We build bucket elevators for grain and cement works, and we need an enclosed right-angle gearbox for the head drive.
We expect to need 300 a year.

1. It takes a 30 kW motor at 1,450 rpm and turns the head shaft at 40 to 50 rpm.
2. Loaded starts put up to 8,000 Nm on the output. Elevators are built to both hands, so it must run in either direction.
3. It runs all day at full motor power in air of 40 °C. There is no fan and no cooling water.
4. Bearings last at least 20,000 hours at full motor power.
5. Both shafts are level, 200 mm from the frame face. Frames take six M20 bolts: three pairs 280 mm apart along the box, in two rows 286 mm apart. Some frames carry the box from below. Others hold it from above by two rails with open space between them. It always stands the same way up.
6. The motor coupling has a 35 mm keyed bore and needs a shaft end 58 mm long. The head sprocket's hub has a DIN 5480 spline for a W95 × 3 × 30 shaft, 82 mm long, and is held on by an M20 screw.
7. It fits within 1,050 × 500 × 450 mm, shaft ends included. Our site hoists allow 400 kg with oil.
8. Air is dusty. Fitters must be able to check the oil from outside and change either shaft seal without opening the gear case.
9. Works cost is at most €4,500.
10. Our works casts and machines iron and cuts gears. It has no machine for grinding gear teeth, so that work has to be bought outside.

The elevator brings its own backstop and coupling guards.

The designer's answer:

**What the elevator asks of the gears**

The motor gives 9,550 × 30 / 1,450 = 198 Nm. Loaded starts are harder, so I size the gears for 45 kW, which is 296 Nm at the input. The speed range allows a ratio between 29 and 36. With 32.6, 296 Nm becomes about 9,200 Nm after losses of 4.5 %. I rate the output at 9,000 Nm, above the 8,000 asked.

Heat decides the type of gear. A case of this size has about 1.7 m² of surface and sheds roughly 27 W per kelvin. In 40 °C air, with synthetic oil that stands 100 °C, it can lose 27 × 60 = 1.6 kW. A worm would give the ratio in one stage, but even a 10 % loss is 3 kW, or 111 K above the air. Bevel and helical gears at 4.5 % lose 1.35 kW, or 50 K.

**Three stages under a 200 mm shaft height**

Two stages would be cheaper. At the lowest ratio allowed, 29, a generous bevel ratio of 5 leaves 5.8 for the helical pair. Under this shaft height the last wheel can have a pitch radius of about 170 mm, so its pinion would have only 29 mm. The bevel wheel would carry 296 × 5 = 1,480 Nm, twice as much as with three stages. I use three stages: 15 to 38 teeth, then 17 to 61 twice.

The bevel pair comes first, where its wheel carries 750 Nm. Placed last, it would carry 9,000 Nm. Its module is 4.5, with a 25° spiral and a 28 mm face. The helical stages have modules 4 and 5, faces of 60 and 90 mm, and centres of 160 and 200 mm. The last wheel is 320 mm over its tips and clears the case floor by 19 mm.

The length limit lets all the shafts lie in one plane, so one joint opens every bore. The tightest place between the cross shafts is from the intermediate wheel to the output shaft: 200 − 127.9 − 67 = 5 mm.

On the second cross shaft, wheel and pinion have the same hand, so their thrusts oppose each other in either direction. At 30 kW, about 3 kN works against 9 kN.

**Teeth we cannot grind ourselves**

The gears are case-hardening steel 20MnCr5. We hob the helical teeth and mill the bevels, then carburise them. The helical gears go out for grinding with 0.07 mm left on each flank, and the bevels go out to be lapped as a pair. Backlash is 0.44 mm in each helical mesh and 0.32 mm in the bevels.

The helical pinions are cut in their shafts. The helical wheels are plain discs, because the hoist limit leaves room for their weight and a web would add turning. Each wheel is pressed on and also keyed. At the output wheel, 0.09 mm of interference on 125 mm gives about 61 N/mm². Over 83 mm of seat, with friction of 0.12, that holds about 15,000 Nm; the keyway takes away nearly a tenth.

The output shaft is 42CrMo4. At the spline root, 88 mm across, 9,000 Nm gives 16T/πd³ = 67 N/mm².

**A pinion that comes out with its bearings**

A bevel pair needs its pinion set to the right depth. I put the input shaft in a separate cartridge with two taper roller bearings, back to back, and a shim under its flange. The pinion overhangs the front bearing. Holding it at both ends would mean fitting a bearing and bracket into the 27 mm between the pinion and the first cross shaft, with one more bore to align. The pinion is 77 mm across and the bore in the case 120, so the whole unit draws out.

The cross shafts also run in taper roller bearings, which take thrust both ways. Shims behind the cups set 0.1 mm of cold end play. Moving shims from one side to the other sets the bevel backlash.

**One pattern for two halves**

A one-piece case, loaded from the side, would need an opening over 320 mm wide for the last wheel. That would run into the second shaft's 120 mm bore, only 200 mm away. I split the case at shaft height.

A welded steel case needs no pattern, but every bearing boss and foot must be cut and welded in. At 600 halves a year, grey iron suits our works and the cost aim. Because frames hold the box from below or above, both halves need the same feet, so one outside pattern serves both; only the cores differ. Walls are 12 to 14 mm, with draft and 3 mm of machining stock. Two dowels hold the halves in line while the bores are finished together, and the halves stay a pair.

The two smaller cover types each serve both sides of the case.

**Oil in, dust out**

The box holds 13.5 litres, standing 22 mm below the shafts. The wheels dip, and the lowest roller of every bearing stands in oil. A sight glass shows the level from outside. The cartridge has its own oil ways and fits only with them downwards, because one screw stands 6° aside.

Bought fluororubber seals with dust lips sit in separate covers. The input seal runs on a renewable hardened sleeve. Bearings, keys, plugs, screws and the shims behind the cups are also bought.

**Putting it together**

Dowels go into the lower half, then the complete cartridge is laid in. Each cross shaft gets its key, wheel, spacer and bearings. The three shafts are meshed, lowered beside the bevel pinion and slid 10 mm into mesh. With the case open, the fitter measures for all the shims. Then come sealant, upper half, joint bolts, cartridge screws, shims, covers, plugs and oil.

**Check against the brief**

- Speed: met, 1,450 / 32.6 = 44.5 rpm.
- 8,000 Nm, either direction: to be tested. The output shaft's 67 N/mm² is torsion only; bending and fatigue must be worked out before release, once the buyer gives the head sprocket's pull. I estimate 510 N/mm² at the tooth roots and 1,380 N/mm² on the flanks at 45 kW.
- All day in 40 °C air: to be tested. The estimate is 90 °C oil at 30 kW.
- Bearing life: to be tested, estimated at 28,000 hours at 30 kW from the tooth forces. The sprocket's pull has still to be added for the output bearings.
- Frames, coupling and hub: met, with 200 mm from the shafts to either frame face, 22 mm holes for M20 bolts at 280 and 286 mm, a keyed end of 35 × 58 mm, and a W95 × 3 × 30 spline 82 mm long with an M20 thread.
- Size: met, 927 × 447 × 405 mm within 1,050 × 500 × 450 mm.
- Mass: met, about 347 kg with oil, against 400 kg.
- Dust: to be tested. The output seal's track on the shaft must also be specified as hardened, which it isn't yet.
- Oil check and seal changes: met. Each seal pulls outward from its cover, which stays on, once the oil is drained and the coupling with its key, or the hub, is off.
- Cost: not costed, so €4,500 isn't shown; castings, machining, outside grinding and bought parts have to be priced first. The shared pattern, repeated covers and plain wheels serve it.
- Tooth grinding: met by sending the helical gears out.

Some weak spots remain. 45 kW is for starts: held continuously, it would overheat the oil in 40 °C air and cut the shortest bearing life to an estimated 7,400 hours. The flank stock cleans up only 0.07 mm of hardening distortion on each side of a tooth. Hardened trial gears must be measured, and the hobs must leave more if they warp further. The joint bolts under the legs can be reached only with an open spanner. A damaged housing half means replacing both.

design.py (build123d, millimetres) builds the pieces and their assembly, and ends with product, the parts list, where each made piece names the folder of its shop programs. Its other words: bodies: what moves as one, the first standing still; joins: how the copies of a body hold; joints: a tree, each at 0 in the pose drawn; couples: gears, screws, belts and cables; order: each copy with the way it comes from, and how far; show: about six seconds of the product at work; part_of: the larger machine; yearly: how many are made in a year; spec: the ratings, loads, sizes and flows of such a product; fills: oil, gas, sand, potting or vacuum in a vessel, not drawn. Part 1 of 2:

FILE: design.py
"""Three-stage bevel-helical gear reducer, 32.6 : 1, with a splined output shaft."""
import math
from collections import namedtuple
from functools import cache

from build123d import *

Bearing = namedtuple("Bearing", "name bore outside width cup angle rollers")
Cover = namedtuple("Cover", "x bearing radius screw circle screws start left right")
Key = namedtuple("Key", "width height length shaft hub")
Holes = namedtuple("Holes", "places along drill depth tap tap_depth face reamed", defaults=(0, 0, None, False))

# Housing. Each half is drawn from its joint face (z = 0) to its feet; x = 0 is the input end.
LENGTH, WIDTH, HEIGHT = 705, 340, 200
WALL_Y, RIB_Y, LEDGE_Y, FACE_Y = 106, 132, 141, 145  # side wall, ribs, ledge, face under the covers
END_X, LEG, FLANGE, KNEE_Z, BAND_Z, LEG_Z = 8, 31, 24, 69, 98, 112
FOOT_Z, LEDGE_Z, DECK_Z = 162, 170, 193
FEET = [(-30, 113), (328, 425), (559, LENGTH + 30)]  # from, to; the outer ones run out at the ends
RECESS_X, RECESS_Y, RECESS_Z, NOTCH_X = 236, 102, 157, 652
PANEL, TONGUE = (248, 330), 34
HAUNCH_Y, HAUNCH_Z, HAUNCH_X = 116, 132, (228, 630)  # the wall steps out round the recess and the notch, so that the feet hang on its full thickness
WALL, ROOM_Y = 14, 94
STOCK, DRAFT = 3, 1  # machining stock, and draft from the parting at y = 0
SIDE, TOP = WIDTH / 2 + STOCK, HEIGHT + STOCK
FOOT_HOLE, FOOT_HOLES_X, FOOT_HOLES_Y, END_HOLES_Z = 22, (80, 360, 640), 143, 128  # for M20 bolts
FOOT_SEAT, FOOT_SEAT_Y = 24, 122  # room for their washers
CROSS_HOLE, CROSS_HOLE_IN, BAND_THREAD = 18, 19, 6
FIRST_X = 132
SECOND_X = FIRST_X + 160
OUTPUT_X = SECOND_X + 200
PADS = [(FIRST_X, 33, 112, 100, 10), (OUTPUT_X, 44, 168, 148, 14)]  # accessory pads: x, width, top, height and size of the thread
JOINT_BOLT, JOINT_Y, SEAT_Y = 12, 127, 107
JOINT_BOLTS = [(36, 22, 40), (205, 56, 80), (376, 70, 90), (646, 22, 40), (680, 22, 40)]  # x, height of the head's seat, length
DOWEL, DOWEL_L, DOWEL_SLIP, DOWELS = 10, 30, 0.04, [(66, -120), (606, 120)]  # tight in the lower half, a slip fit in the upper
JACK_SCREW, JACKS = 10, [(20, -118), (663, 127)]  # threads through the lower flange, for screws that force the halves apart
PORT, PORT_PITCH, PORT_DRILL, PORT_FACE = 26.441, 1.814, 24.5, 34  # G3/4 to ISO 228
PORT_THREAD, PORT_BOSS_R = 17, 27  # bosses inside the end walls give each port its full thread
SIDE_PORT, END_PORT, TOP_PORT_X = (413, 113, 138), (74, 80), 622
OIL_LEVEL, DRAIN_Z = 22, 175  # below the shafts: the lowest roller of every bearing stands in oil

# Taper roller bearings to ISO 355. Turning either way, none has an L10 under 7,400 h at the nominal rating, or 28,000 h at the running power
REAR_BEARING = Bearing("33209", 45, 85, 32, 25, 14.5, 19)
FRONT_BEARING = Bearing("33210", 50, 90, 32, 24.5, 15.5, 20)
FIRST_BEARING = Bearing("32309", 45, 100, 38.25, 30, 13, 15)
SECOND_BEARING = Bearing("33213", 65, 120, 41, 32, 14.5, 19)
OUTPUT_BEARING = Bearing("32024", 120, 180, 38, 29, 17, 29)
CONE_Y = 92  # backs of the cones
SHIM, END_PLAY = 1, 0.1  # the pack of DIN 988 shims behind each cup is made up, from 0.5 to 1.5, to leave each cross shaft this play when cold

# Covers; left and right are the flats where they stand side by side
FIRST = Cover(FIRST_X, FIRST_BEARING, 77, 10, 127, 4, 45, 77, 71)
SECOND = Cover(SECOND_X, SECOND_BEARING, 93, 10, 156, 6, 30, 87, 87)
OUTPUT = Cover(OUTPUT_X, OUTPUT_BEARING, 131, 12, 230, 6, 30, 111, 131)
COVERS = (FIRST, SECOND, OUTPUT)
COVER, COVER_SCREW_L = 12, 30
SPIGOT_WALL, SPIGOT_PLAY = 8, 0.1
CLEARANCE = {8: 9, 10: 11, 12: 13.5}  # ISO 273
TAP_DRILL = {6: 5, 8: 6.8, 10: 8.5, 12: 10.2, 14: 12, 20: 17.5}

# Input cartridge and its cap, along the housing's x
CARTRIDGE_R, CARTRIDGE_FLANGE, CARTRIDGE_CIRCLE, CARTRIDGE_SCREW = 84, 12, 140, 10
CARTRIDGE_END, BARREL_R, RIB = -133, 56, 13
CARTRIDGE_BORE, CARTRIDGE_BOSS, CARTRIDGE_NOSE, CARTRIDGE_SHIM = 120, 33, 35, 0.5
FRONT_CONE_X, REAR_CONE_X = 42, -108
OIL_WAY_ANGLE, OIL_WAY_R, OIL_POCKET, BEAD = 280, 49, 12, 26  # the oil way lies in a bead under the barrel
FEED, RETURN = (6, 51), (8, 50)  # its drilled holes under the front and the rear cup: size, and radius from the axis
WEIR_R, WEIR_X = 28, (0, 7)  # keeps the front bearing from pumping the rear one's oil bath away
INDEX = 6  # the lowest screw stands so many degrees aside, so that the cartridge fits only with its oil way down
O_RING, GROOVE_X, GROOVE_WIDTH, GROOVE_FLOOR, LEAD_IN = (115, 3), 4, 4, 115.3, 3  # on the spigot, squeezed by 22 %
CAP_R, CAP, CAP_CIRCLE, CAP_SCREW, CAP_BOSS_R, CAP_BOSS = 65, 10, 108, 8, 43, 22
INPUT_SEAL, OUTPUT_SEAL = (40, 55, 7), (115, 140, 12)  # DIN 3760 AS, with a dust lip: track, bore, width
SLEEVE_L = 20  # the input seal runs on a hardened sleeve, which can be renewed

# Gears
PRESSURE_ANGLE, SHIFT = 20, 0.3  # pinions are shifted out and wheels in
BACKLASH, GROUND_BACKLASH = 0.16, 0.22  # by which a tooth is thinned: the lapped bevels, and the ground helical gears
CROWNING, TIP_RELIEF = 0.015, 0.03  # ground into the helical gears; too small to draw
BEVEL_PINION, BEVEL_WHEEL, BEVEL_MODULE, BEVEL_FACE, SPIRAL = 15, 38, 4.5, 28, 25
PINION, WHEEL = 17, 61  # teeth of both helical stages
SECOND_MODULE, SECOND_FACE, SECOND_Y = 4, 60, -52
FINAL_MODULE, FINAL_FACE, FINAL_Y = 5, 90, 37
SECOND_HAND, FINAL_HAND = 1, -1  # of the pinions, 1 is right: each works against the greatest thrust of the wheel on its shaft
LIFT_HOLE, SECOND_LIFT_R, FINAL_LIFT_R = 25, 78, 105  # two holes in each helical wheel take a sling or a puller
PINION_EXTRA = 6  # pinions are so much wider than their wheels
HELIX = math.degrees(math.acos((PINION + WHEEL) * FINAL_MODULE / 2 / (OUTPUT_X - SECOND_X)))
BEVEL_WEB_Y, HUB_Y = 29, 82
BEVEL_SEAT, SECOND_SEAT, OUTPUT_SEAT = 55, 70, 125
BEVEL_FIT, WHEEL_FIT = 0.07, 0.09  # interference in the hubs, which carries the rated torque without the keys
CONE_FIT, END_FIT, DOWEL_FIT, KEY_FIT = 0.02, 0.015, 0.015, 0.03  # in cones (m6), on the input end (k6), dowels (m6) and keys (P9); the cups stand still, and push into H7
HUB_LEAD, SEAL_LEAD = (0.5, 3), (2.75, 7.5)  # height and length of the tapers that lead a wheel onto its seat, and the output seal onto its track

# Shaft ends and keys
INPUT_D, INPUT_L, INPUT_END = 35, 58, -222  # short shaft end to ISO 775
SPLINE_D, SPLINE_MODULE, SPLINE_TEETH, SPLINE_L = 95, 3, 30, 82  # DIN 5480 W95 x 3 x 30
COLLAR_Y, OUTPUT_END = -168, -277
INPUT_KEY = Key(10, 8, 50, 5, 3.3)  # DIN 6885 A, with the depths in shaft and hub
BEVEL_KEY, SECOND_KEY, OUTPUT_KEY = Key(16, 10, 45, 6, 4.3), Key(20, 12, 50, 7.5, 4.9), Key(32, 18, 80, 11, 7.4)
KEY_CORNER = 0.5

UP = (Align.CENTER, Align.CENTER, Align.MIN)
DOWN = (Align.CENTER, Align.CENTER, Align.MAX)


def block(x0, x1, y0, y1, z0, z1):
    return Solid.make_box(x1 - x0, y1 - y0, z1 - z0, Plane((x0, y0, z0)))


def outline(*corners):
    """A face through (u, v) corners; a third number is that corner's radius."""
    face = Face(Wire.make_polygon([c[:2] for c in corners]))
    for u, v, *radius in corners:
        if radius:
            face = face.fillet_2d(radius[0], face.vertices().sort_by_distance((u, v, 0))[:1])
    return face if face.normal_at().Z > 0 else -face


def rectangle(u0, u1, v0, v1):
    return outline((u0, v0), (u1, v0), (u1, v1), (u0, v1))


def edges_at(builder, **place):
    return [edge for edge in builder.edges() if all(abs(getattr(edge.center(), axis) - value) < 0.01 for axis, value in place.items())]


def circle_of(diameter, count, start):
    angles = [math.radians(start + 360 * k / count) for k in range(count)]
    return [(diameter / 2 * math.cos(a), diameter / 2 * math.sin(a)) for a in angles]


def turned(corners):
    """The solid that (radius, z) corners sweep about z."""
    return Solid.revolve(Plane.XZ * outline(*corners), 360, Axis.Z)


def bore_of(holes):
    """What each of the holes takes away: its mouth is at its place and it runs in the direction `along`. A thread is drawn at its major diameter."""
    r, thread = holes.drill / 2, holes.tap / 2
    point = 0 if holes.reamed else r * math.tan(math.radians(31))  # reamed holes are drawn flat at the end
    wall = [(thread, 0), (thread, holes.tap_depth), (r, holes.tap_depth)] if holes.tap else [(r, 0)]
    if holes.face:
        wall = [(holes.face[0] / 2, 0), (holes.face[0] / 2, holes.face[1]), (wall[0][0], holes.face[1]), *wall[1:]]
    hole = turned([(0, 0), *wall, (r, holes.depth), (0, holes.depth + point)])
    return [Plane(place, z_dir=holes.along) * hole for place in holes.places]


def tapped(places, along, size, depth):
    return Holes(places, along, TAP_DRILL[size], depth + 5, size, depth)


# ---------------------------------------------------------------- housing
def drawn(face, start, end, draft=DRAFT):
    """An (x, z) outline drawn with draft from `start` to `end`, both measured from the parting toward the near side."""
    solid = Solid.extrude_taper(face, (0, 0, abs(end - start)), draft)
    return Plane.XZ.offset(start) * (solid if solid.center().Z * (end - start) > 0 else solid.mirror(Plane.XY))


UNDER_LEDGE = [(LEG, FLANGE), (LEG, FOOT_Z), (SECOND_X - 15, FOOT_Z), (SECOND_X + 15, LEDGE_Z), (OUTPUT_X - 15, LEDGE_Z), (OUTPUT_X + 15, FOOT_Z), (LENGTH - LEG, FOOT_Z), (LENGTH - LEG, FLANGE)]


def side_wall(start, end, ribs):
    """A layer of the side wall, sunk between the bosses, the ledge, the joint flange and these (x0, x1, z0, z1) ribs."""
    with BuildSketch() as sunk:
        add([outline(*UNDER_LEDGE), rectangle(-30, LENGTH + 30, FLANGE, KNEE_Z)])
        for cover in COVERS:
            with Locations((cover.x, 0)):
                Circle(cover.radius + 3, mode=Mode.SUBTRACT)
        for rib in ribs + [(x - 30, x + 30, 0, seat + 1) for x, seat, _ in JOINT_BOLTS[1:3]]:
            add(rectangle(*rib), mode=Mode.SUBTRACT)
        fillet(sunk.vertices(), 7)
    pockets = [drawn(face, SIDE, WALL_Y, 2) for face in sunk.faces()]
    with BuildPart() as layer:
        add(drawn(rectangle(END_X - 2, LENGTH - END_X + 2, -20, TOP + 20), 0, LEDGE_Y) & block(0, LENGTH, -end, -start, -20, TOP + 20))
        add([pocket.fillet(4, pocket.edges().group_by(Axis.Y)[-1]) for pocket in pockets], mode=Mode.SUBTRACT)
        fillet(layer.edges().group_by(Axis.Y)[0].filter_by_position(Axis.Z, FLANGE + 5, TOP).filter_by_position(Axis.X, LEG + 5, LENGTH - LEG - 5), 2)
    return layer.part


def feet():
    """The three feet that stand out from a ledge, the outer ones with a leg down the end."""
    under = outline(*[(*corner, 7) for corner in UNDER_LEDGE])
    with BuildPart() as pads:
        with BuildSketch(Plane.XY.offset(KNEE_Z + 10)):
            for x0, x1 in FEET:
                edge = [(-12, 4 - LEDGE_Y), (-12, -LEDGE_Y), (-1, -LEDGE_Y, 8), (2, -SIDE, 20)]
                add(outline(*[(x0 + u, *rest) for u, *rest in edge], *[(x1 - u, *rest) for u, *rest in edge[::-1]]))
            add(rectangle(END_X + 2, LENGTH - END_X - 2, -SIDE, 0), mode=Mode.INTERSECT)
        extrude(amount=HEIGHT)
        add(drawn(under, SIDE, WALL_Y, 2), mode=Mode.SUBTRACT)
    return pads.part


def top_hollows():
    """The recess at the input end and the notch at the output end."""
    hollows = [block(x0, x1, -RECESS_Y, RECESS_Y, RECESS_Z, TOP + 20) for x0, x1 in ((-30, RECESS_X), (NOTCH_X, LENGTH + 30))]
    return [hollow.fillet(5, hollow.edges()) for hollow in hollows]


@cache
def housing_outside():
    """The outside of a half as cast, with its stock."""
    end = -STOCK - SIDE * math.tan(math.radians(DRAFT))
    corner = [(-10, -STOCK), (-10, LEDGE_Z), (1.5, HEIGHT - 1.5, 14), (13, TOP)]
    decks = [c for (_, x0), (x1, _) in zip(FEET, FEET[1:]) for c in ((x0 - 1, TOP), (x0 + 1, DECK_Z, 3), (x1 - 1, DECK_Z, 3), (x1 + 1, TOP))]
    elevation = outline(*corner, *decks, *[(LENGTH - x, *rest) for x, *rest in corner[::-1]])
    slope = outline((-WALL_Y - 2, KNEE_Z - 4), (-SIDE - 5, KNEE_Z - 4), (-SIDE - 5, LEG_Z + 6))
    first, last = [(x - width / 2 - 3, x + width / 2 + 3, 0, top + 4) for x, width, top, *_ in PADS]
    ribs = [(*PANEL, 0, TOP), (*first[:3], TOP), last]
    haunches = [(0, PANEL[1], HAUNCH_Z, TOP), (HAUNCH_X[0], PANEL[1], 0, TOP), (HAUNCH_X[1], LENGTH, HAUNCH_Z, TOP)]
    with BuildSketch() as bosses:
        for cover in COVERS:
            with Locations((cover.x, 0)):
                Circle(cover.radius + 1)
        for x, width, top, *_ in PADS:
            add(outline((x - width / 2, 0), (x + width / 2, 0), (x + width / 2, top, 6), (x - width / 2, top, 6)))
    with BuildPart() as half:
        add(side_wall(0, HAUNCH_Y, ribs + haunches))
        add(side_wall(HAUNCH_Y - 4, RIB_Y, ribs))
        add(side_wall(RIB_Y - 4, LEDGE_Y, [first, last]))
        fillet([edge for edge in half.edges().group_by(Axis.Y)[0].filter_by(Axis.Z, tolerance=2) if edge.center().Z < FLANGE], 12)  # corners of the lugs
        cove = outline((-WALL_Y, FOOT_Z - 8), (-HAUNCH_Y, FOOT_Z - 8), (-HAUNCH_Y, FOOT_Z - 2.5, 4), (-FOOT_SEAT_Y, FOOT_Z - 1.5), (-WALL_Y, FOOT_Z))
        for x0, x1 in ((LEG, PANEL[0] + 5), (HAUNCH_X[1] + 2, LENGTH - LEG)):  # between the haunches and the ledge
            extrude(Plane.YZ.offset(x0) * cove, amount=x1 - x0)
        add(feet())
        for x0, x1 in ((end, LEG - 8), (LENGTH - LEG + 8, LENGTH - end)):  # bands across the ends
            add(drawn(rectangle(x0, x1, BAND_Z - 2, TOP + 20), 0, SIDE))
        for x in (-15, LENGTH - LEG - 5):  # the legs slope in to the waist
            extrude(Plane.YZ.offset(x) * slope, amount=LEG + 20, mode=Mode.SUBTRACT)
        add(drawn(bosses.face(), LEDGE_Y - 1, FACE_Y + STOCK, 2))
        add(drawn(Pos(SIDE_PORT[0], SIDE_PORT[2]) * Face(Wire.make_circle(23)), WALL_Y - 1, SIDE_PORT[1] + 2, 5))
        with BuildSketch(Plane.YZ.offset(END_X + 2)):  # seat of the cartridge, tied to the band
            Circle(CARTRIDGE_R)
            add(rectangle(-TONGUE / 2, 0, 0, BAND_Z + 5))
            add(rectangle(0, WIDTH, -WIDTH, WIDTH), mode=Mode.SUBTRACT)
        extrude(amount=-END_X - 2 - STOCK)
        extrude(Plane.XZ * elevation, amount=WIDTH, mode=Mode.INTERSECT)
        fillet(edges_at(half, Y=-LEDGE_Y, Z=DECK_Z), 3)
        roots = half.edges().filter_by_position(Axis.Z, CARTRIDGE_R / 2, BAND_Z).filter_by_position(Axis.Y, -SIDE, -1)  # of the bands and the seat
        fillet([edge for x in (END_X, LENGTH - END_X) for edge in roots.filter_by_position(Axis.X, x - 1.5, x + 1.5) if edge.length > 100], 3)
        mirror(about=Plane.XZ)
        add(top_hollows(), mode=Mode.SUBTRACT)
        fillet(edges_at(half, X=RECESS_X, Z=DECK_Z), 3)
    return half.part


@cache
def housing_room(upper):
    """The gear room and the cored bores"""
    x0, x1, low, high = END_X + WALL, LENGTH - END_X - WALL, RECESS_Z - WALL, DECK_Z - WALL
    with BuildPart() as room:
        with BuildSketch(Plane.XZ):
            add(outline((x0, -30), (x0, low, 12), (RECESS_X + WALL, low, 18), (RECESS_X + WALL, high, 10),
                        (NOTCH_X - WALL, high, 8), (NOTCH_X - WALL, low, 18), (x1, low, 12), (x1, -30)))
        extrude(amount=ROOM_Y, both=True)
        fillet(room.faces().filter_by(Plane.XZ).edges().filter_by_position(Axis.Z, 0, HEIGHT), 5)
        with BuildSketch(Plane.YZ):
            Circle(CARTRIDGE_R)
        extrude(amount=CARTRIDGE_BOSS, mode=Mode.SUBTRACT)
        fillet(room.edges(Select.LAST).filter_by(GeomType.CIRCLE).group_by(Axis.X)[0], 3)
        for at, way, sunk in ports(upper):
            tip = sunk + PORT_THREAD
            add(Plane(at, z_dir=way) * turned([(0, 0), (PORT_BOSS_R, 0), (PORT_BOSS_R, tip - 7), (PORT_BOSS_R - 7, tip, 3), (0, tip)]), mode=Mode.SUBTRACT)
        with BuildSketch(Plane.YZ):
            Circle(CARTRIDGE_BORE / 2 - STOCK)
        extrude(amount=CARTRIDGE_BOSS + 5, both=True)
        with BuildSketch(Plane.YZ.offset(-STOCK)):  # lead-in for the O-ring
            Circle(CARTRIDGE_BORE / 2 + LEAD_IN)
        extrude(amount=WALL, taper=30)
        with BuildSketch(Plane.XZ):
            for cover in COVERS:
                with Locations((cover.x, 0)):
                    Circle(cover.bearing.outside / 2 - STOCK)
        extrude(amount=SIDE, both=True)
    return room.part


def cover_screws(cover):
    return circle_of(cover.circle, cover.screws, cover.start)


def cartridge_screws():
    """Their (y, z) about the input axis."""
    places = circle_of(CARTRIDGE_CIRCLE, 6, 30)
    places[4] = circle_of(CARTRIDGE_CIRCLE, 6, 30 - INDEX)[4]
    return places


def ports(upper):
    """Oil ports: mouth, way in, and depth of the spot face."""
    x, y, z = SIDE_PORT
    sides = [((x, way * (y + 4), z), (0, -way, 0), 4) for way in (-1, 1)]
    if upper:
        return sides + [((0, *END_PORT), (1, 0, 0), END_X + 2), ((TOP_PORT_X, 0, HEIGHT), (0, 0, -1), 1.5)]
    return sides + [((NOTCH_X + 4, 0, DRAIN_Z), (-1, 0, 0), 6.5), ((LENGTH, 0, OIL_LEVEL), (-1, 0, 0), END_X + 2)]


def housing_holes(upper):
    """Every drilled hole of a half. The lower half is drawn feet up, like the upper one, and turned over about x."""
    ways, flip = (-1, 1), 1 if upper else -1
    holes = [Holes([(x, way * FOOT_HOLES_Y, HEIGHT) for x in FOOT_HOLES_X for way in ways], (0, 0, -1), FOOT_HOLE, HEIGHT - FOOT_Z + 3)]
    for x, into in ((0, 1), (LENGTH, -1)):
        holes += [Holes([(x, way * FOOT_HOLES_Y, END_HOLES_Z) for way in ways], (into, 0, 0), FOOT_HOLE, LEG + 3)]
    holes += [tapped([(0, 0, END_HOLES_Z)], (1, 0, 0), BAND_THREAD, 10)]
    holes += [tapped([(0, flip * y, flip * z) for y, z in cartridge_screws() if flip * z > 0], (1, 0, 0), CARTRIDGE_SCREW, 20)]
    for way in ways:
        holes += [Holes([(x, way * WIDTH / 2, HEIGHT - CROSS_HOLE_IN) for x in (CROSS_HOLE_IN, LENGTH - CROSS_HOLE_IN)], (0, -way, 0), CROSS_HOLE, WIDTH / 2 - RECESS_Y + 2)]
        holes += [tapped([(c.x + u, way * FACE_Y, z) for u, z in cover_screws(c) if z > 0], (0, -way, 0), c.screw, 21) for c in COVERS]
        holes += [tapped([(x, way * FACE_Y, z)], (0, -way, 0), size, 2 * size - 4) for x, _, _, z, size in PADS]
    for x, seat, _ in JOINT_BOLTS:
        places = [(x, way * JOINT_Y, 0) for way in ways]
        if upper:
            holes += [Holes(places, (0, 0, 1), CLEARANCE[JOINT_BOLT], seat + 2)]
        else:
            holes += [tapped(places, (0, 0, 1), JOINT_BOLT, FLANGE + 5)]
    if upper:
        holes += [Holes([(x, y, 0) for x, y in DOWELS], (0, 0, 1), DOWEL + DOWEL_SLIP, DOWEL_L / 2 + 1, reamed=True)]
    else:
        holes += [Holes([(x, -y, 0) for x, y in DOWELS], (0, 0, 1), DOWEL, DOWEL_L / 2 + 0.3, reamed=True)]
        holes += [tapped([(x, -y, 0) for x, y in JACKS], (0, 0, 1), JACK_SCREW, FLANGE + 5)]
    return holes + [Holes([at], way, PORT_DRILL, sunk + 30, PORT, sunk + 27, (PORT_FACE, sunk)) for at, way, sunk in ports(upper)]


def bolt_seats(upper):
    """Flats under heads and nuts, milled from the side because the cast faces have draft: (x, z) corners, and the y where they end"""
    seats = [(x - FOOT_SEAT, x + FOOT_SEAT, z - 10, z + 1.5, FOOT_SEAT_Y) for x, z in zip(FOOT_HOLES_X, (FOOT_Z, LEDGE_Z, FOOT_Z))]
    seats += [(x, x + 11.5, END_HOLES_Z - FOOT_SEAT, END_HOLES_Z + FOOT_SEAT, FOOT_SEAT_Y) for x in (LEG - 1.5, LENGTH - LEG - 10)]
    for x, seat, _ in JOINT_BOLTS if upper else []:
        half = 20 if seat < FLANGE else 16  # under the legs only an open spanner reaches
        seats += [(x - half, x + half, seat, seat + 30, SEAT_Y)]
    return [([(x0, z0, 4), (x1, z0, 4), (x1, z1, 4), (x0, z1, 4)], y) for x0, x1, z0, z1, y in seats]


def face_zones():
    """Where the cover faces are milled: x0, x1, top."""
    return [(LEG + 15, LENGTH - LEG - 15, OUTPUT.radius + 8), (OUTPUT_X - 40, OUTPUT_X + 40, LEDGE_Z + 5)]


def housing_half(upper):
    with BuildPart() as half:
        add(housing_outside())
        add(housing_room(upper), mode=Mode.SUBTRACT)
        add(block(0, LENGTH, -WIDTH / 2, WIDTH / 2, 0, HEIGHT), mode=Mode.INTERSECT)  # joint face, feet and ends
        for side in (Plane.XZ, Plane.XZ.offset(-FACE_Y - SIDE)):
            for x0, x1, top in face_zones():
                extrude(side.offset(FACE_Y) * rectangle(x0, x1, 0, top), amount=SIDE - FACE_Y, mode=Mode.SUBTRACT)
        with BuildSketch(Plane.XZ):
            for cover in COVERS:
                with Locations((cover.x, 0)):
                    Circle(cover.bearing.outside / 2)
        extrude(amount=SIDE, both=True, mode=Mode.SUBTRACT)
        with BuildSketch(Plane.YZ):
            Circle(CARTRIDGE_BORE / 2)
        extrude(amount=CARTRIDGE_BOSS + 2, mode=Mode.SUBTRACT)
        flats = [Plane.XZ.offset(y) * Solid.extrude(outline(*corners), (0, 0, SIDE - y)) for corners, y in bolt_seats(upper)]
        add([*flats, *[flat.mirror(Plane.XZ) for flat in flats]], mode=Mode.SUBTRACT)
        add([hole for holes in housing_holes(upper) for hole in bore_of(holes)], mode=Mode.SUBTRACT)
    return half.part


def make_upper_housing():
    return housing_half(upper=True)


def make_lower_housing():
    return housing_half(upper=False)


# ---------------------------------------------------------------- covers and cartridge
def cup_back(cover):
    return CONE_Y + cover.bearing.width


def spigot_end(cover):
    return cup_back(cover) + SHIM + END_PLAY / 2 - FACE_Y


def cover_outline(cover, sealed=False):
    """A cover's section. Its flange lies on z = 0, and the spigot below it takes the thrust from the cup's shims."""
    spigot, r = spigot_end(cover), (cover.bearing.outside - SPIGOT_PLAY) / 2
    hollow, seal = cover.bearing.outside / 2 - SPIGOT_WALL, OUTPUT_SEAL[1] / 2
    rim = [(cover.radius, COVER, 3), (cover.radius, 0), (r, 0, 0.4), (r, spigot + 1), (r - 1, spigot), (hollow, spigot)]
    if sealed:
        seat = COVER - OUTPUT_SEAL[2]
        return [(seal + 0.5, COVER), *rim, (hollow - 0.5, seat - 5, 2), (seal - 5, seat - 5), (seal - 5, seat), (seal, seat, 0.8), (seal, COVER - 1.5)]
    return [(0, COVER), *rim, (hollow - 1, 1, 3), (0, 1)]


def cover_flats(cover):
    return [x for x in (-cover.left, cover.right) if abs(x) < cover.radius]


def cover_plate(cover, sealed=False):
    with BuildPart() as plate:
        add(turned(cover_outline(cover, sealed)))
        for x in cover_flats(cover):
            split(bisect_by=Plane((x, 0, 0), z_dir=(x, 0, 0)), keep=Keep.BOTTOM)
        with Locations(cover_screws(cover)):
            Cylinder(CLEARANCE[cover.screw] / 2, COVER, align=UP, mode=Mode.SUBTRACT)
    return plate.part


def make_first_cover():
    return cover_plate(FIRST)


def make_second_cover():
    return cover_plate(SECOND)


def make_output_blind_cover():
    return cover_plate(OUTPUT)


def make_output_seal_cover():
    return cover_plate(OUTPUT, sealed=True)


FRONT_CUP_X, REAR_CUP_X = FRONT_CONE_X - FRONT_BEARING.width, REAR_CONE_X + REAR_BEARING.width
FLANGE_X = -CARTRIDGE_SHIM - CARTRIDGE_FLANGE
CAP_SCREWS = tapped([(x, y, CARTRIDGE_END) for x, y in circle_of(CAP_CIRCLE, 6, 0)], (0, 0, 1), CAP_SCREW, 18)
BATH_X, REAR_POCKET_X = (REAR_CUP_X + 8, WEIR_X[0] - 4), REAR_CUP_X - REAR_BEARING.cup - 3  # ends of the oil pockets
OIL_HOLES = [Holes([(*circle_of(2 * FEED[1], 1, OIL_WAY_ANGLE)[0], CARTRIDGE_NOSE)], (0, 0, -1), FEED[0], CARTRIDGE_NOSE - BATH_X[1] + 3),
             Holes([(*circle_of(2 * RETURN[1], 1, OIL_WAY_ANGLE)[0], CARTRIDGE_END)], (0, 0, 1), RETURN[0], BATH_X[0] - CARTRIDGE_END + 3)]


def cartridge_ribs():
    with BuildPart() as rib:
        with BuildSketch(Plane.XZ):
            add(outline((BARREL_R - 4, CARTRIDGE_END + 5), (CAP_R - 2, CARTRIDGE_END + 5), (CARTRIDGE_R - 1, FLANGE_X + 5), (BARREL_R - 4, FLANGE_X + 5)))
        extrude(amount=RIB / 2, both=True)
        fillet(rib.edges().group_by(SortBy.LENGTH)[-1], 4)
    with BuildPart() as ribs:
        with BuildSketch(Plane.XY.offset(CARTRIDGE_END + 5)) as roots:
            Circle(BARREL_R)
            with PolarLocations(BARREL_R, 6):
                Rectangle(6, RIB)
            fillet(roots.vertices().sort_by_distance((0, 0, 0))[:12], 2.5)
            SlotArc(Edge.make_circle(OIL_WAY_R, start_angle=OIL_WAY_ANGLE, end_angle=OIL_WAY_ANGLE + 10), BEAD)  # runs into the rib beside it
            Circle(BARREL_R - 4, mode=Mode.SUBTRACT)
        extrude(amount=FLANGE_X - CARTRIDGE_END)
        with PolarLocations(0, 6):
            add(rib.part)
    return ribs.part


def oil_pockets(start=CARTRIDGE_END):
    """Cored clear of the cups' seats. Oil runs from the sump through the feed hole into the bath between the bearings;
    what the rear bearing pumps on to the cap comes back through the return hole"""
    with BuildPart() as pockets:
        for z0, z1 in ((start, REAR_POCKET_X), BATH_X):
            with BuildSketch(Plane.XY.offset(z0)):
                SlotCenterPoint(circle_of(OIL_WAY_R, 1, OIL_WAY_ANGLE)[0], circle_of(2 * OIL_WAY_R, 1, OIL_WAY_ANGLE)[0], OIL_POCKET)
            extrude(amount=z1 - z0)
    return pockets.part


def cartridge_outline():
    """The cartridge's section along z, which is the housing's x: the outside from the cap to the nose, then the bore back again."""
    spigot, front, rear = (CARTRIDGE_BORE - SPIGOT_PLAY) / 2, FRONT_BEARING.outside / 2, REAR_BEARING.outside / 2
    neck = rear - 4
    return [(CAP_R, CARTRIDGE_END), (CAP_R, CARTRIDGE_END + CAP), (BARREL_R, CARTRIDGE_END + CAP, 3), (BARREL_R, FLANGE_X, 3), (CARTRIDGE_R, FLANGE_X),
            (CARTRIDGE_R, -CARTRIDGE_SHIM), (spigot, -CARTRIDGE_SHIM, 0.4), (spigot, CARTRIDGE_NOSE - 1), (spigot - 1, CARTRIDGE_NOSE),
            (front + 1, CARTRIDGE_NOSE), (front, CARTRIDGE_NOSE - 1), (front, FRONT_CUP_X, 0.8), (neck, FRONT_CUP_X),
            (neck, WEIR_X[1], 0.8), (WEIR_R, WEIR_X[1]), (WEIR_R, WEIR_X[0]), (neck, WEIR_X[0], 3),
            (neck, REAR_CUP_X), (rear, REAR_CUP_X, 0.8), (rear, CARTRIDGE_END + 1), (rear + 1, CARTRIDGE_END)]


def make_input_cartridge():
    with BuildPart() as cartridge:
        add(turned(cartridge_outline()))
        add(cartridge_ribs())
        add(oil_pockets(), mode=Mode.SUBTRACT)
        add([hole for holes in (CAP_SCREWS, *OIL_HOLES) for hole in bore_of(holes)], mode=Mode.SUBTRACT)
        add(Pos(0, 0, GROOVE_X) * ring(GROOVE_FLOOR, CARTRIDGE_BORE, GROOVE_WIDTH), mode=Mode.SUBTRACT)
        with Locations(cartridge_screws()):
            Cylinder(CLEARANCE[CARTRIDGE_SCREW] / 2, -FLANGE_X, align=DOWN, mode=Mode.SUBTRACT)
    return cartridge.part


def cap_outline():
    """The seal cap's section: its flange lies on z = 0, the boss with the seal above it."""
    spigot, seal, seat = (REAR_BEARING.outside - SPIGOT_PLAY) / 2, INPUT_SEAL[1] / 2, CAP_BOSS - INPUT_SEAL[2]
    return [(seal + 0.5, CAP_BOSS), (CAP_BOSS_R - 2, CAP_BOSS, 7), (CAP_BOSS_R, CAP, 1.5), (CAP_R, CAP, 2), (CAP_R, 0), (spigot, 0, 0.4), (spigot, -4), (spigot - 1, -5),
            (spigot - 6, -5), (spigot - 8, seat - 6, 3), (seal - 4, seat - 6), (seal - 4, seat), (seal, seat, 0.5), (seal, CAP_BOSS - 1.5)]


def make_input_seal_cap():
    with BuildPart() as cap:
        add(turned(cap_outline()))
        with Locations(circle_of(CAP_CIRCLE, 6, 0)):
            Cylinder(CLEARANCE[CAP_SCREW] / 2, CAP, align=UP, mode=Mode.SUBTRACT)
    return cap.part


def make_cartridge_shim():
    """Sets how deep the bevel pinion stands in its wheel, and is chosen from several thicknesses"""
    with BuildPart() as shim:
        with BuildSketch():
            Circle(CARTRIDGE_R)
            Circle(CARTRIDGE_BORE / 2 + 1, mode=Mode.SUBTRACT)
            with Locations(cartridge_screws()):
                Circle(CLEARANCE[CARTRIDGE_SCREW] / 2, mode=Mode.SUBTRACT)
        extrude(amount=CARTRIDGE_SHIM)
    return shim.part


# ---------------------------------------------------------------- teeth
def tooth_gap(radius, width, depth, height, corner, pressure=PRESSURE_ANGLE, helix=0):
    """(radius, angle) along one side of the gap that a rack's tooth generates, from the root up. The tooth is `width`
    wide at the pitch line, reaches `depth` below it and `height` above it, and has its tip rounded by `corner`."""
    alpha, stretch = math.radians(pressure), 1 / math.cos(math.radians(helix))
    u, v = width / 2 + (corner - depth) * math.tan(alpha) - corner / math.cos(alpha), corner - depth
    rack = [(u + corner * math.cos(a), v - corner * math.sin(a), a) for a in (alpha + (math.pi / 2 - alpha) * f for f in (1, 0.5, 0.25, 0.1))]
    low = v - corner * math.sin(alpha)
    rack += [(width / 2 + h * math.tan(alpha), h, alpha) for h in (low + (height - low) * k / 7 for k in range(8))]
    side = []
    for across, h, normal in rack:
        contact = -h / math.tan(normal) / stretch  # where the normal passes through the pitch point
        side.append((math.hypot(contact, radius + h), math.atan2(contact, radius + h) + (across * stretch - contact) / radius))
    return side


def gap_wire(side, place):
    """The closed outline of a gap; place(radius, angle) gives each point."""
    left, right = [place(r, -a) for r, a in side], [place(r, a) for r, a in side]
    return Wire([Edge.make_spline(left), Edge.make_line(left[-1], right[-1]), Edge.make_spline(right[::-1]), Edge.make_line(right[0], left[0])])


def pitch_radius(module, teeth):
    return module * teeth / 2 / math.cos(math.radians(HELIX))


def tip_radius(module, teeth):
    return pitch_radius(module, teeth) + module * (1 + (SHIFT if teeth == PINION else -SHIFT))


def helical_gaps(module, teeth, hand, middle, width):
    """The gaps of a helical gear about z, one of them on +x at `middle`; hand 1 is right."""
    shift, radius = SHIFT if teeth == PINION else -SHIFT, pitch_radius(module, teeth)
    gap = module * (math.pi / 2 - 2 * shift * math.tan(math.radians(PRESSURE_ANGLE))) + GROUND_BACKLASH
    side = tooth_gap(radius, gap, module * (1.25 - shift), module * (1.3 + shift), 0.3 * module, helix=HELIX)
    twist = hand * (width + 2) * math.tan(math.radians(HELIX)) / radius
    start = gap_wire(side, lambda r, a: (r * math.cos(a - twist / 2), r * math.sin(a - twist / 2), middle - width / 2 - 1))
    one = Solid.extrude_linear_with_rotation(Face(start), (0, 0, 0), (0, 0, width + 2), math.degrees(twist))
    return [Rot(0, 0, 360 * k / teeth) * one for k in range(teeth)]


CONE = BEVEL_MODULE / 2 * math.hypot(BEVEL_PINION, BEVEL_WHEEL)  # from the apex to the heel


def bevel_point(teeth, distance, height):
    """(radius, z) at `distance` from the apex along the pitch cone and `height` above it, as scaled to the heel."""
    angle = math.asin(BEVEL_MODULE * teeth / 2 / CONE)
    height *= distance / CONE
    return distance * math.sin(angle) + height * math.cos(angle), height * math.sin(angle) - distance * math.cos(angle)


def bevel_tip(teeth):
    return BEVEL_MODULE * (0.85 + (SHIFT if teeth == BEVEL_PINION else -SHIFT))


def bevel_gaps(teeth, hand):
    """The gaps of a spiral bevel gear whose apex is the origin; one of them lies toward -x at mid face."""
    shift, angle = SHIFT if teeth == BEVEL_PINION else -SHIFT, math.asin(BEVEL_MODULE * teeth / 2 / CONE)
    pressure = math.atan(math.tan(math.radians(PRESSURE_ANGLE)) / math.cos(math.radians(SPIRAL)))
    radius, wind = CONE * math.tan(angle), hand * math.tan(math.radians(SPIRAL)) / math.sin(angle)
    gap = BEVEL_MODULE * (math.pi / 2 - 2 * shift * math.tan(pressure)) + BACKLASH
    side = tooth_gap(radius, gap, BEVEL_MODULE * (1.1 - shift), bevel_tip(teeth) + 1.5, 0.36 * BEVEL_MODULE, math.degrees(pressure))

    def place(r, a):  # from the back cone onto the plane that touches it, along the spiral
        (u, z), turn, reach = bevel_point(teeth, CONE, r - radius), a / math.cos(angle), math.hypot(CONE, r - radius)
        for _ in range(4):
            scale_up = CONE / (u * math.cos(turn) * math.sin(angle) - z * math.cos(angle))
            along, turn = turn, a / math.cos(angle) + wind * math.log(scale_up * reach / CONE)
        return Vector(u * math.cos(along), u * math.sin(along), z) * scale_up

    middle = CONE - BEVEL_FACE / 2
    distances = [middle + (BEVEL_FACE / 2 + 4) * k / 3 for k in range(-3, 4)]
    one = Solid.make_loft([Rot(0, 0, math.degrees(wind * math.log(d / middle))) * gap_wire(side, lambda r, a: place(r, a) * (d / CONE)) for d in distances])
    return [Rot(0, 0, 180 + 360 * k / teeth) * one for k in range(teeth)]


def spline_gap():
    """One side of a DIN 5480 gap, with its 30 degree flank."""
    radius = SPLINE_MODULE * SPLINE_TEETH / 2
    shift = (SPLINE_D - 1.1 * SPLINE_MODULE) / 2 - radius
    gap = SPLINE_MODULE * math.pi / 2 - 2 * shift * math.tan(math.radians(30)) + BACKLASH / 2
    return tooth_gap(radius, gap, 0.6 * SPLINE_MODULE - shift, 0.7 * SPLINE_MODULE + shift, 0.16 * SPLINE_MODULE, 30)


def spline_gaps():
    """They run out in the cutter's curve."""
    section = Face(gap_wire(spline_gap(), lambda r, a: (r * math.cos(a), r * math.sin(a), OUTPUT_END + SPLINE_L)))
    one = Solid.extrude(section, (0, 0, -SPLINE_L - 1)) + Solid.revolve(section, 30, Axis((SPLINE_D / 2 + 27, 0, OUTPUT_END + SPLINE_L), (0, 1, 0)))
    return [Rot(0, 0, 360 * k / SPLINE_TEETH) * one for k in range(SPLINE_TEETH)]


# ---------------------------------------------------------------- shafts and wheels
LEADS = {OUTPUT_SEAL[0]: SEAL_LEAD, BEVEL_SEAT + BEVEL_FIT: HUB_LEAD, SECOND_SEAT + WHEEL_FIT: HUB_LEAD, OUTPUT_SEAT + WHEEL_FIT: HUB_LEAD}


def stepped(start, steps):
    """The section of a shaft along z from its (diameter, end) steps: edges chamfered, shoulders rounded."""
    corners, z0 = [(0, start)], start
    for k, (d, z1) in enumerate(steps):
        before, after = steps[k - 1][0] if k else 0, steps[k + 1][0] if k + 1 < len(steps) else 0
        for other, z, way in ((before, z0, 1), (after, z1, -1)):
            high, long = LEADS.get(d, (1.5, 1.5) if d - other > 14 else (0.5, 0.5))
            corners += [(d / 2, z, min(1, (other - d) / 6))] if other > d else [(d / 2 - high, z), (d / 2, z + way * long)][::way]
        z0 = z1
    return corners + [(0, z0)]


def key_place(key, diameter, middle):
    """The floor of a keyway on the +x side of a shaft."""
    return Location(Plane((diameter / 2 - key.shaft, 0, middle), x_dir=(0, 0, 1), z_dir=(1, 0, 0)))


def keyway_of(key, place):
    with BuildPart() as keyway:
        with BuildSketch():
            SlotOverall(key.length, key.width - KEY_FIT)
        extrude(amount=key.height)
        fillet(keyway.edges().group_by(Axis.Z)[0], KEY_CORNER)
    return place * keyway.part


def shaft(corners, gaps, key, place, holes=()):
    with BuildPart() as body:
        add(turned(corners))
        add([*gaps, *holes], mode=Mode.SUBTRACT)
        add(keyway_of(key, place), mode=Mode.SUBTRACT)
    return body.part


def hub_keyway(key, bore):
    side, top = key.width / 2, bore / 2 + key.hub
    return [(-side, -side), (top, -side, KEY_CORNER), (top, side, KEY_CORNER), (-side, side)]


def wheel(corners, gaps, key, bore, holes=()):
    with BuildPart() as body:
        add(turned(corners))
        add([*gaps, *holes], mode=Mode.SUBTRACT)
        extrude(outline(*hub_keyway(key, bore)), amount=HEIGHT, both=True, mode=Mode.SUBTRACT)
    return body.part


# The input shaft's origin is the apex of the bevel pair; on the cross shafts z is the housing's y.
NUT_THREAD, NUT_PITCH, RELIEF = 45, 1.5, 4
THREAD_START, THREAD_END = REAR_CONE_X - 17 - FIRST_X, REAR_CONE_X + 1 - FIRST_X
TAB_WASHER, TAB_SLOT = 1.25, Key(7, 4, 26, 3, 0)  # DIN 5406 MB9, and the slot across the thread for its inner tab
SECOND_ENDS = [SECOND_Y + way * (SECOND_FACE + PINION_EXTRA) / 2 for way in (-1, 1)]
FINAL_ENDS = [FINAL_Y + way * (FINAL_FACE + PINION_EXTRA) / 2 for way in (-1, 1)]
INPUT_STEPS = [(INPUT_D + END_FIT, INPUT_END + INPUT_L + SLEEVE_L - FIRST_X), (INPUT_SEAL[0], THREAD_START), (NUT_THREAD, THREAD_END), (NUT_THREAD - 2.4, THREAD_END + RELIEF),
               (REAR_BEARING.bore + CONE_FIT, REAR_CUP_X + 2 - FIRST_X), (48, FRONT_CUP_X - 2 - FIRST_X), (FRONT_BEARING.bore + CONE_FIT, FRONT_CONE_X - FIRST_X), (60, 0)]
FIRST_STEPS = [(FIRST_BEARING.bore + CONE_FIT, -CONE_Y), (61.5, SECOND_ENDS[0]), (2 * tip_radius(SECOND_MODULE, PINION), SECOND_ENDS[1]), (61.5, BEVEL_WEB_Y),
               (BEVEL_SEAT + BEVEL_FIT, HUB_Y - 2), (FIRST_BEARING.bore + CONE_FIT, cup_back(FIRST) + 2)]
SECOND_STEPS = [(SECOND_BEARING.bore + CONE_FIT, 2 - HUB_Y), (SECOND_SEAT + WHEEL_FIT, SECOND_Y + SECOND_FACE / 2), (77, FINAL_ENDS[0]),
                (2 * tip_radius(FINAL_MODULE, PINION), FINAL_ENDS[1]), (77, CONE_Y), (SECOND_BEARING.bore + CONE_FIT, cup_back(SECOND) + 2)]
OUTPUT_STEPS = [(SPLINE_D - 0.2 * SPLINE_MODULE, COLLAR_Y), (OUTPUT_SEAL[0], -cup_back(OUTPUT) - 2), (OUTPUT_BEARING.bore + CONE_FIT, -CONE_Y),
                (134, FINAL_Y - FINAL_FACE / 2), (OUTPUT_SEAT + WHEEL_FIT, HUB_Y - 2), (OUTPUT_BEARING.bore + CONE_FIT, cup_back(OUTPUT) + 2)]
INPUT_KEYWAY = Rot(0, 0, 90) * key_place(INPUT_KEY, INPUT_D, INPUT_END + INPUT_L / 2 - FIRST_X)
TAB_KEYWAY = Rot(0, 0, 90) * key_place(TAB_SLOT, NUT_THREAD, THREAD_END + RELIEF - 0.5 - TAB_SLOT.length / 2)
BEVEL_KEYWAY = key_place(BEVEL_KEY, BEVEL_SEAT, (BEVEL_WEB_Y + HUB_Y) / 2 - 1)
SECOND_KEYWAY = key_place(SECOND_KEY, SECOND_SEAT, SECOND_Y + 1)
OUTPUT_KEYWAY = key_place(OUTPUT_KEY, OUTPUT_SEAT, FINAL_Y - 1)
INPUT_HOLE = tapped([(0, 0, INPUT_END - FIRST_X)], (0, 0, 1), 12, 28)  # for the screws that hold the hubs on
OUTPUT_HOLE = tapped([(0, 0, OUTPUT_END)], (0, 0, 1), 20, 42)
INPUT_CENTRE, OUTPUT_CENTRE, CENTRE = 16, 26, 8  # 60 degree seats in their mouths and in plain ends: the shafts are ground between centres
SECOND_LIFT = Holes([(0, way * SECOND_LIFT_R, -SECOND_FACE / 2) for way in (-1, 1)], (0, 0, 1), LIFT_HOLE, SECOND_FACE + 1)
FINAL_LIFT = Holes([(0, way * FINAL_LIFT_R, -FINAL_FACE / 2) for way in (-1, 1)], (0, 0, 1), LIFT_HOLE, FINAL_FACE + 1)


def centre_seat(size):
    return turned([(0, 0), (size / 2, 0), (0, size / 2 / math.tan(math.radians(30)))])


def end_hole(hole, centre):
    return Pos(*hole.places) * centre_seat(centre) + bore_of(hole)


def input_outline():
    """The last step is the pinion's back, from which its cones rise."""
    heel, toe = (bevel_point(BEVEL_PINION, distance, bevel_tip(BEVEL_PINION)) for distance in (CONE, CONE - BEVEL_FACE))
    return stepped(INPUT_END - FIRST_X, INPUT_STEPS)[:-4] + [bevel_point(BEVEL_PINION, CONE, -2), heel, toe, (0, toe[1])]


def make_input_shaft():
    section = input_outline()
    holes = [end_hole(INPUT_HOLE, INPUT_CENTRE), Pos(0, 0, section[-1][1]) * Rot(180, 0, 0) * centre_seat(CENTRE), keyway_of(TAB_SLOT, TAB_KEYWAY)]
    return shaft(section, bevel_gaps(BEVEL_PINION, 1), INPUT_KEY, INPUT_KEYWAY, holes)


def make_first_pinion_shaft():
    return shaft(stepped(-FIRST_STEPS[-1][1], FIRST_STEPS), helical_gaps(SECOND_MODULE, PINION, SECOND_HAND, SECOND_Y, SECOND_FACE + PINION_EXTRA), BEVEL_KEY, BEVEL_KEYWAY)


def make_second_pinion_shaft():
    return shaft(stepped(-SECOND_STEPS[-1][1], SECOND_STEPS), helical_gaps(FINAL_MODULE, PINION, FINAL_HAND, FINAL_Y, FINAL_FACE + PINION_EXTRA), SECOND_KEY, SECOND_KEYWAY)


def make_output_shaft():
    return shaft(stepped(OUTPUT_END, OUTPUT_STEPS), spline_gaps(), OUTPUT_KEY, OUTPUT_KEYWAY, [end_hole(OUTPUT_HOLE, OUTPUT_CENTRE)])


def bore_outline(bore, z0, z1):
    return [(bore / 2 + 1.5, z1), (bore / 2, z1 - 1.5), (bore / 2, z0 + 1.5), (bore / 2 + 1.5, z0)]


def bevel_wheel_outline():
    tip, back, hub = bevel_tip(BEVEL_WHEEL), -BEVEL_WEB_Y - 21, 45
    rim, toe = bevel_point(BEVEL_WHEEL, CONE, -12), bevel_point(BEVEL_WHEEL, CONE - BEVEL_FACE, tip)
    return [(hub - 1.5, -HUB_Y), (hub, 1.5 - HUB_Y), (hub, back, 6), (rim[0] - 5, back), rim, bevel_point(BEVEL_WHEEL, CONE, tip), toe,
            (toe[0] - 3, -BEVEL_WEB_Y, 1), *bore_outline(BEVEL_SEAT, -HUB_Y, -BEVEL_WEB_Y)]


def make_bevel_wheel():
    return wheel(bevel_wheel_outline(), bevel_gaps(BEVEL_WHEEL, -1), BEVEL_KEY, BEVEL_SEAT)


def wheel_outline(module, width, bore):
    r, z = tip_radius(module, WHEEL), width / 2
    return [(r - 1.5, -z), (r, 1.5 - z), (r, z - 1.5), (r - 1.5, z), *bore_outline(bore, -z, z)]


def make_intermediate_wheel():
    return wheel(wheel_outline(SECOND_MODULE, SECOND_FACE, SECOND_SEAT), helical_gaps(SECOND_MODULE, WHEEL, -SECOND_HAND, 0, SECOND_FACE), SECOND_KEY, SECOND_SEAT, bore_of(SECOND_LIFT))


def make_output_wheel():
    return wheel(wheel_outline(FINAL_MODULE, FINAL_FACE, OUTPUT_SEAT), helical_gaps(FINAL_MODULE, WHEEL, -FINAL_HAND, 0, FINAL_FACE), OUTPUT_KEY, OUTPUT_SEAT, bore_of(FINAL_LIFT))


def spacer_outline(bearing, seat):
    """Between a wheel's hub and the cone beside it"""
    r, rim, z = bearing.bore / 2 + 0.05, seat / 2 + 5.5, CONE_Y - HUB_Y
    return [(r + 0.5, 0), (rim - 0.5, 0), (rim, 0.5), (rim, z - 0.5), (rim - 0.5, z), (r + 0.5, z), (r, z - 0.5), (r, 0.5)]


def make_first_spacer():
    return turned(spacer_outline(FIRST_BEARING, BEVEL_SEAT))


def make_second_spacer():
    return turned(spacer_outline(SECOND_BEARING, SECOND_SEAT))


def make_output_spacer():
    return turned(spacer_outline(OUTPUT_BEARING, OUTPUT_SEAT))


# ---------------------------------------------------------------- bought parts
def rollers_of(b):
    """A roller's diameter, its lean from the axis, and the radius and height of its middle."""
    roller, radius = 0.23 * (b.outside - b.bore), (b.bore + b.outside) / 4
    return roller, math.radians(b.angle) / (1 + roller / radius / 2), radius, 0.47 * b.width


@cache
def make_cup(b):
    """Its back lies on z = 0."""
    roller, lean, radius, middle = rollers_of(b)
    apex, slope = middle - radius / math.tan(lean), math.tan(math.radians(b.angle))
    return turned([(0.04 - apex * slope, 0), (b.outside / 2, 0, 1.5), (b.outside / 2, b.cup), (0.04 + (b.cup - apex) * slope, b.cup)])


@cache
def make_cone(b):
    """With its rollers and cage; its back lies at z = width."""
    roller, lean, radius, middle = rollers_of(b)
    apex, half, reach = middle - radius / math.tan(lean), math.radians(b.angle) - lean, radius / math.sin(lean)
    low, high, long = 0.13 * b.width, 0.81 * b.width, 0.68 * b.width
    r_low, r_high = ((z - apex) * math.tan(lean - half) + 0.05 for z in (low, high))
    cage = [(radius + depth * roller + (z - middle) * math.tan(lean), z) for depth, z in ((0.08, 2), (0.2, 2), (0.2, high + 2), (0.08, high + 2))]
    with BuildPart() as cone:
        add(turned(cage))
        with Locations([Rot(0, 0, 360 * k / b.rollers) * Pos(radius, 0, middle) * Rot(0, math.degrees(lean), 0) for k in range(b.rollers)]):
            Cone((reach - long / 2) * math.tan(half), (reach + long / 2) * math.tan(half), long)
        add(turned([(b.bore / 2, 0), (r_low + 0.12 * roller, 0), (r_low + 0.12 * roller, low), (r_low, low), (r_high, high),
                    (r_high + 0.35 * roller, high), (r_high + 0.35 * roller, b.width), (b.bore / 2, b.width, 1.5)]))
    return cone.part


def ring(inside, outside, thickness):
    return turned([(inside / 2, 0), (outside / 2, 0), (outside / 2, thickness), (inside / 2, thickness)])


def shim_size(cover):
    return cover.bearing.outside - (30 if cover is OUTPUT else 20), cover.bearing.outside, SHIM


def make_seal(shaft_d, bore, width):
    """The air side with the dust lip lies on z = 0, and the main lip faces the oil above it."""
    r, room = shaft_d / 2, (bore - shaft_d) / 2
    case = [(0.93, 0), (1, 0.1), (1, 0.9), (0.93, 1), (0.76, 1), (0.72, 0.95), (0.72, 0.28)]
    lip = [(0.3, 0.28), (0.25, 0.42), (0.3, 0.56), (0.41, 0.62), (0.41, 0.72), (0.36, 0.88), (0.3, 0.95), (0.23, 0.95), (0, 0.72), (0.205, 0.28)]
    dust_lip = [(0.2, 0.18), (0, 0.1), (0, 0.04), (0.22, 0)]
    return turned([(r + a * room, b * width) for a, b in case] + [(r + a * width, b * width) for a, b in lip + dust_lip])


def make_seal_sleeve():
    """Its outer end, on z = 0, leads the lips on at 20 degrees."""
    bore, track = INPUT_D / 2, INPUT_SEAL[0] / 2
    return turned([(bore, 0), (track - 1.6, 0), (track, 4.4), (track, SLEEVE_L), (bore + 1, SLEEVE_L), (bore, SLEEVE_L - 1)])


def make_o_ring():
    bore, cord = O_RING
    return Torus((bore + cord) / 2, cord / 2)


def make_key(key):
    with BuildPart() as bar:
        with BuildSketch():
            SlotOverall(key.length, key.width)
        extrude(amount=key.height)
        chamfer(bar.faces().filter_by(Plane.XY).edges(), KEY_CORNER)
    return bar.part


def make_lock_nut():
    """DIN 981 KM9, turned by a socket from the open end of the cartridge."""
    with BuildPart() as nut:
        add(turned([(NUT_THREAD / 2, 0), (28, 0), (32.5, 2.6), (32.5, 10), (NUT_THREAD / 2, 10)]))
        with PolarLocations(32.5, 4):
            Box(5, 6, 10, align=UP, mode=Mode.SUBTRACT)
    return nut.part

def make_tab_washer():
    """The inner tab and the one that locks the nut lie on +x."""
    flat = [(27, TAB_WASHER), (27, 0), (28.3, 0)]
    leaning = outline(*flat, (34.5, 2.9), (34, 4), (28, TAB_WASHER))
    bent = outline(*flat, (31.4, 1.7), (31.4, 7), (30.15, 7), (30.15, 2.4), (28, TAB_WASHER))
    with BuildPart() as washer:
        add(ring(NUT_THREAD + 0.1, 56, TAB_WASHER))
        add(block(20.1, 24, -3, 3, 0, TAB_WASHER))
        for k in range(13):
            extrude(Rot(0, 0, 360 * k / 13) * (Plane.XZ * (leaning if k else bent)), amount=2.9, both=True)
    return washer.part


@cache
def make_screw(size, length):
    """ISO 4017: the head bears on z = 0."""
    flats, head = {8: (13, 5.3), 10: (16, 6.4), 12: (18, 7.5)}[size]
    with BuildPart() as screw:
        with BuildSketch():
            RegularPolygon(flats / 2, 6, major_radius=False)
        extrude(amount=head)
        add(turned([(0, 0), (flats / 2, 0), (0.58 * flats, 0.15 * head), (0.58 * flats, 0.85 * head), (flats / 2, head), (0, head)]), mode=Mode.INTERSECT)
        add(turned([(0, 0), (0, -length), (size / 2 - 0.6, -length), (size / 2, 0.6 - length), (size / 2, 0)]))
    return screw.part


def make_dowel():
    r = (DOWEL + DOWEL_FIT) / 2
    return turned([(0, 0), (r - 0.5, 0), (r, 2), (r, DOWEL_L, 0.8), (0, DOWEL_L)])


PLUG_SHANK = [(0, -16), (PORT / 2 - 1.3, -16), (PORT / 2, -14.7), (PORT / 2, -2.7), (PORT / 2 - 1.5, -2.7), (PORT / 2 - 1.5, 0), (16, 0)]


def make_plug():
    """DIN 908 G3/4: the collar bears on z = 0."""
    with BuildPart() as plug:
        add(turned([*PLUG_SHANK, (16, 3.5), (15.5, 4), (0, 4)]))
        with BuildSketch(Plane.XY.offset(4)):
            RegularPolygon(6, 6, major_radius=False)
        extrude(amount=-9, mode=Mode.SUBTRACT)
    return plug.part


def make_breather():
    with BuildPart() as breather:
        add(make_plug())
        Cylinder(1.5, 16, align=DOWN, mode=Mode.SUBTRACT)  # the vent; its sintered filter is not drawn
    return breather.part


def make_sight_glass():
    """Shows the oil level at the output end"""
    with BuildPart() as glass:  # drawn solid, with a recess for its window
        add(turned([*PLUG_SHANK, (16, 2), (0, 2)]))
        with BuildSketch():
            RegularPolygon(15, 6, major_radius=False)
            Circle(16, mode=Mode.INTERSECT)
        extrude(amount=8)
        with Locations((0, 0, 8)):
            Cylinder(9, 2, align=DOWN, mode=Mode.SUBTRACT)
    return glass.part


# ---------------------------------------------------------------- assembly
UPPER = Pos(0, 0, HEIGHT)
LOWER = UPPER * Rot(180, 0, 0)


def along(x, way=1):
    """On the input axis, with z along x or against it."""
    return Location(Plane((x, 0, HEIGHT), x_dir=(0, 1, 0), z_dir=(way, 0, 0)))


def across(x, y=0, way=1):
    """On a cross shaft's axis, with z along y or against it."""
    return Location(Plane((x, y, HEIGHT), x_dir=(1, 0, 0), z_dir=(0, way, 0)))


def bearing_places(cover):
    return [across(cover.x, way * cup_back(cover), -way) for way in (-1, 1)]


def cover_places(cover):
    return [across(cover.x, way * FACE_Y, way) for way in (-1, 1)]


def screw_places(cover):
    return [place * Pos(u, v, COVER) for place in cover_places(cover) for u, v in cover_screws(cover)]


def joint_places(length):
    return [UPPER * Pos(x, way * JOINT_Y, seat) for x, seat, long in JOINT_BOLTS if long == length for way in (-1, 1)]


def port_places(half):
    return [half * Location(Plane(Vector(at) + Vector(way) * sunk, z_dir=-Vector(way))) for at, way, sunk in ports(half is UPPER)]


if __name__ == "__main__":
    first_cover, second_cover, plug, dowel, copper = make_first_cover(), make_second_cover(), make_plug(), make_dowel(), ring(27.2, 32, 2)
    *upper_ports, top_port = port_places(UPPER)
    *lower_ports, level_port = port_places(LOWER)
    assembly = Compound(children=[
        LOWER * make_lower_housing(),  # Lower housing-1
        UPPER * make_upper_housing(),  # Upper housing-1
        along(0) * make_input_cartridge(),  # Input cartridge-1
        along(-CARTRIDGE_SHIM) * make_cartridge_shim(),  # Cartridge shim-1
        along(CARTRIDGE_END, -1) * make_input_seal_cap(),  # Input seal cap-1
        *[place * first_cover for place in cover_places(FIRST)],  # First cover
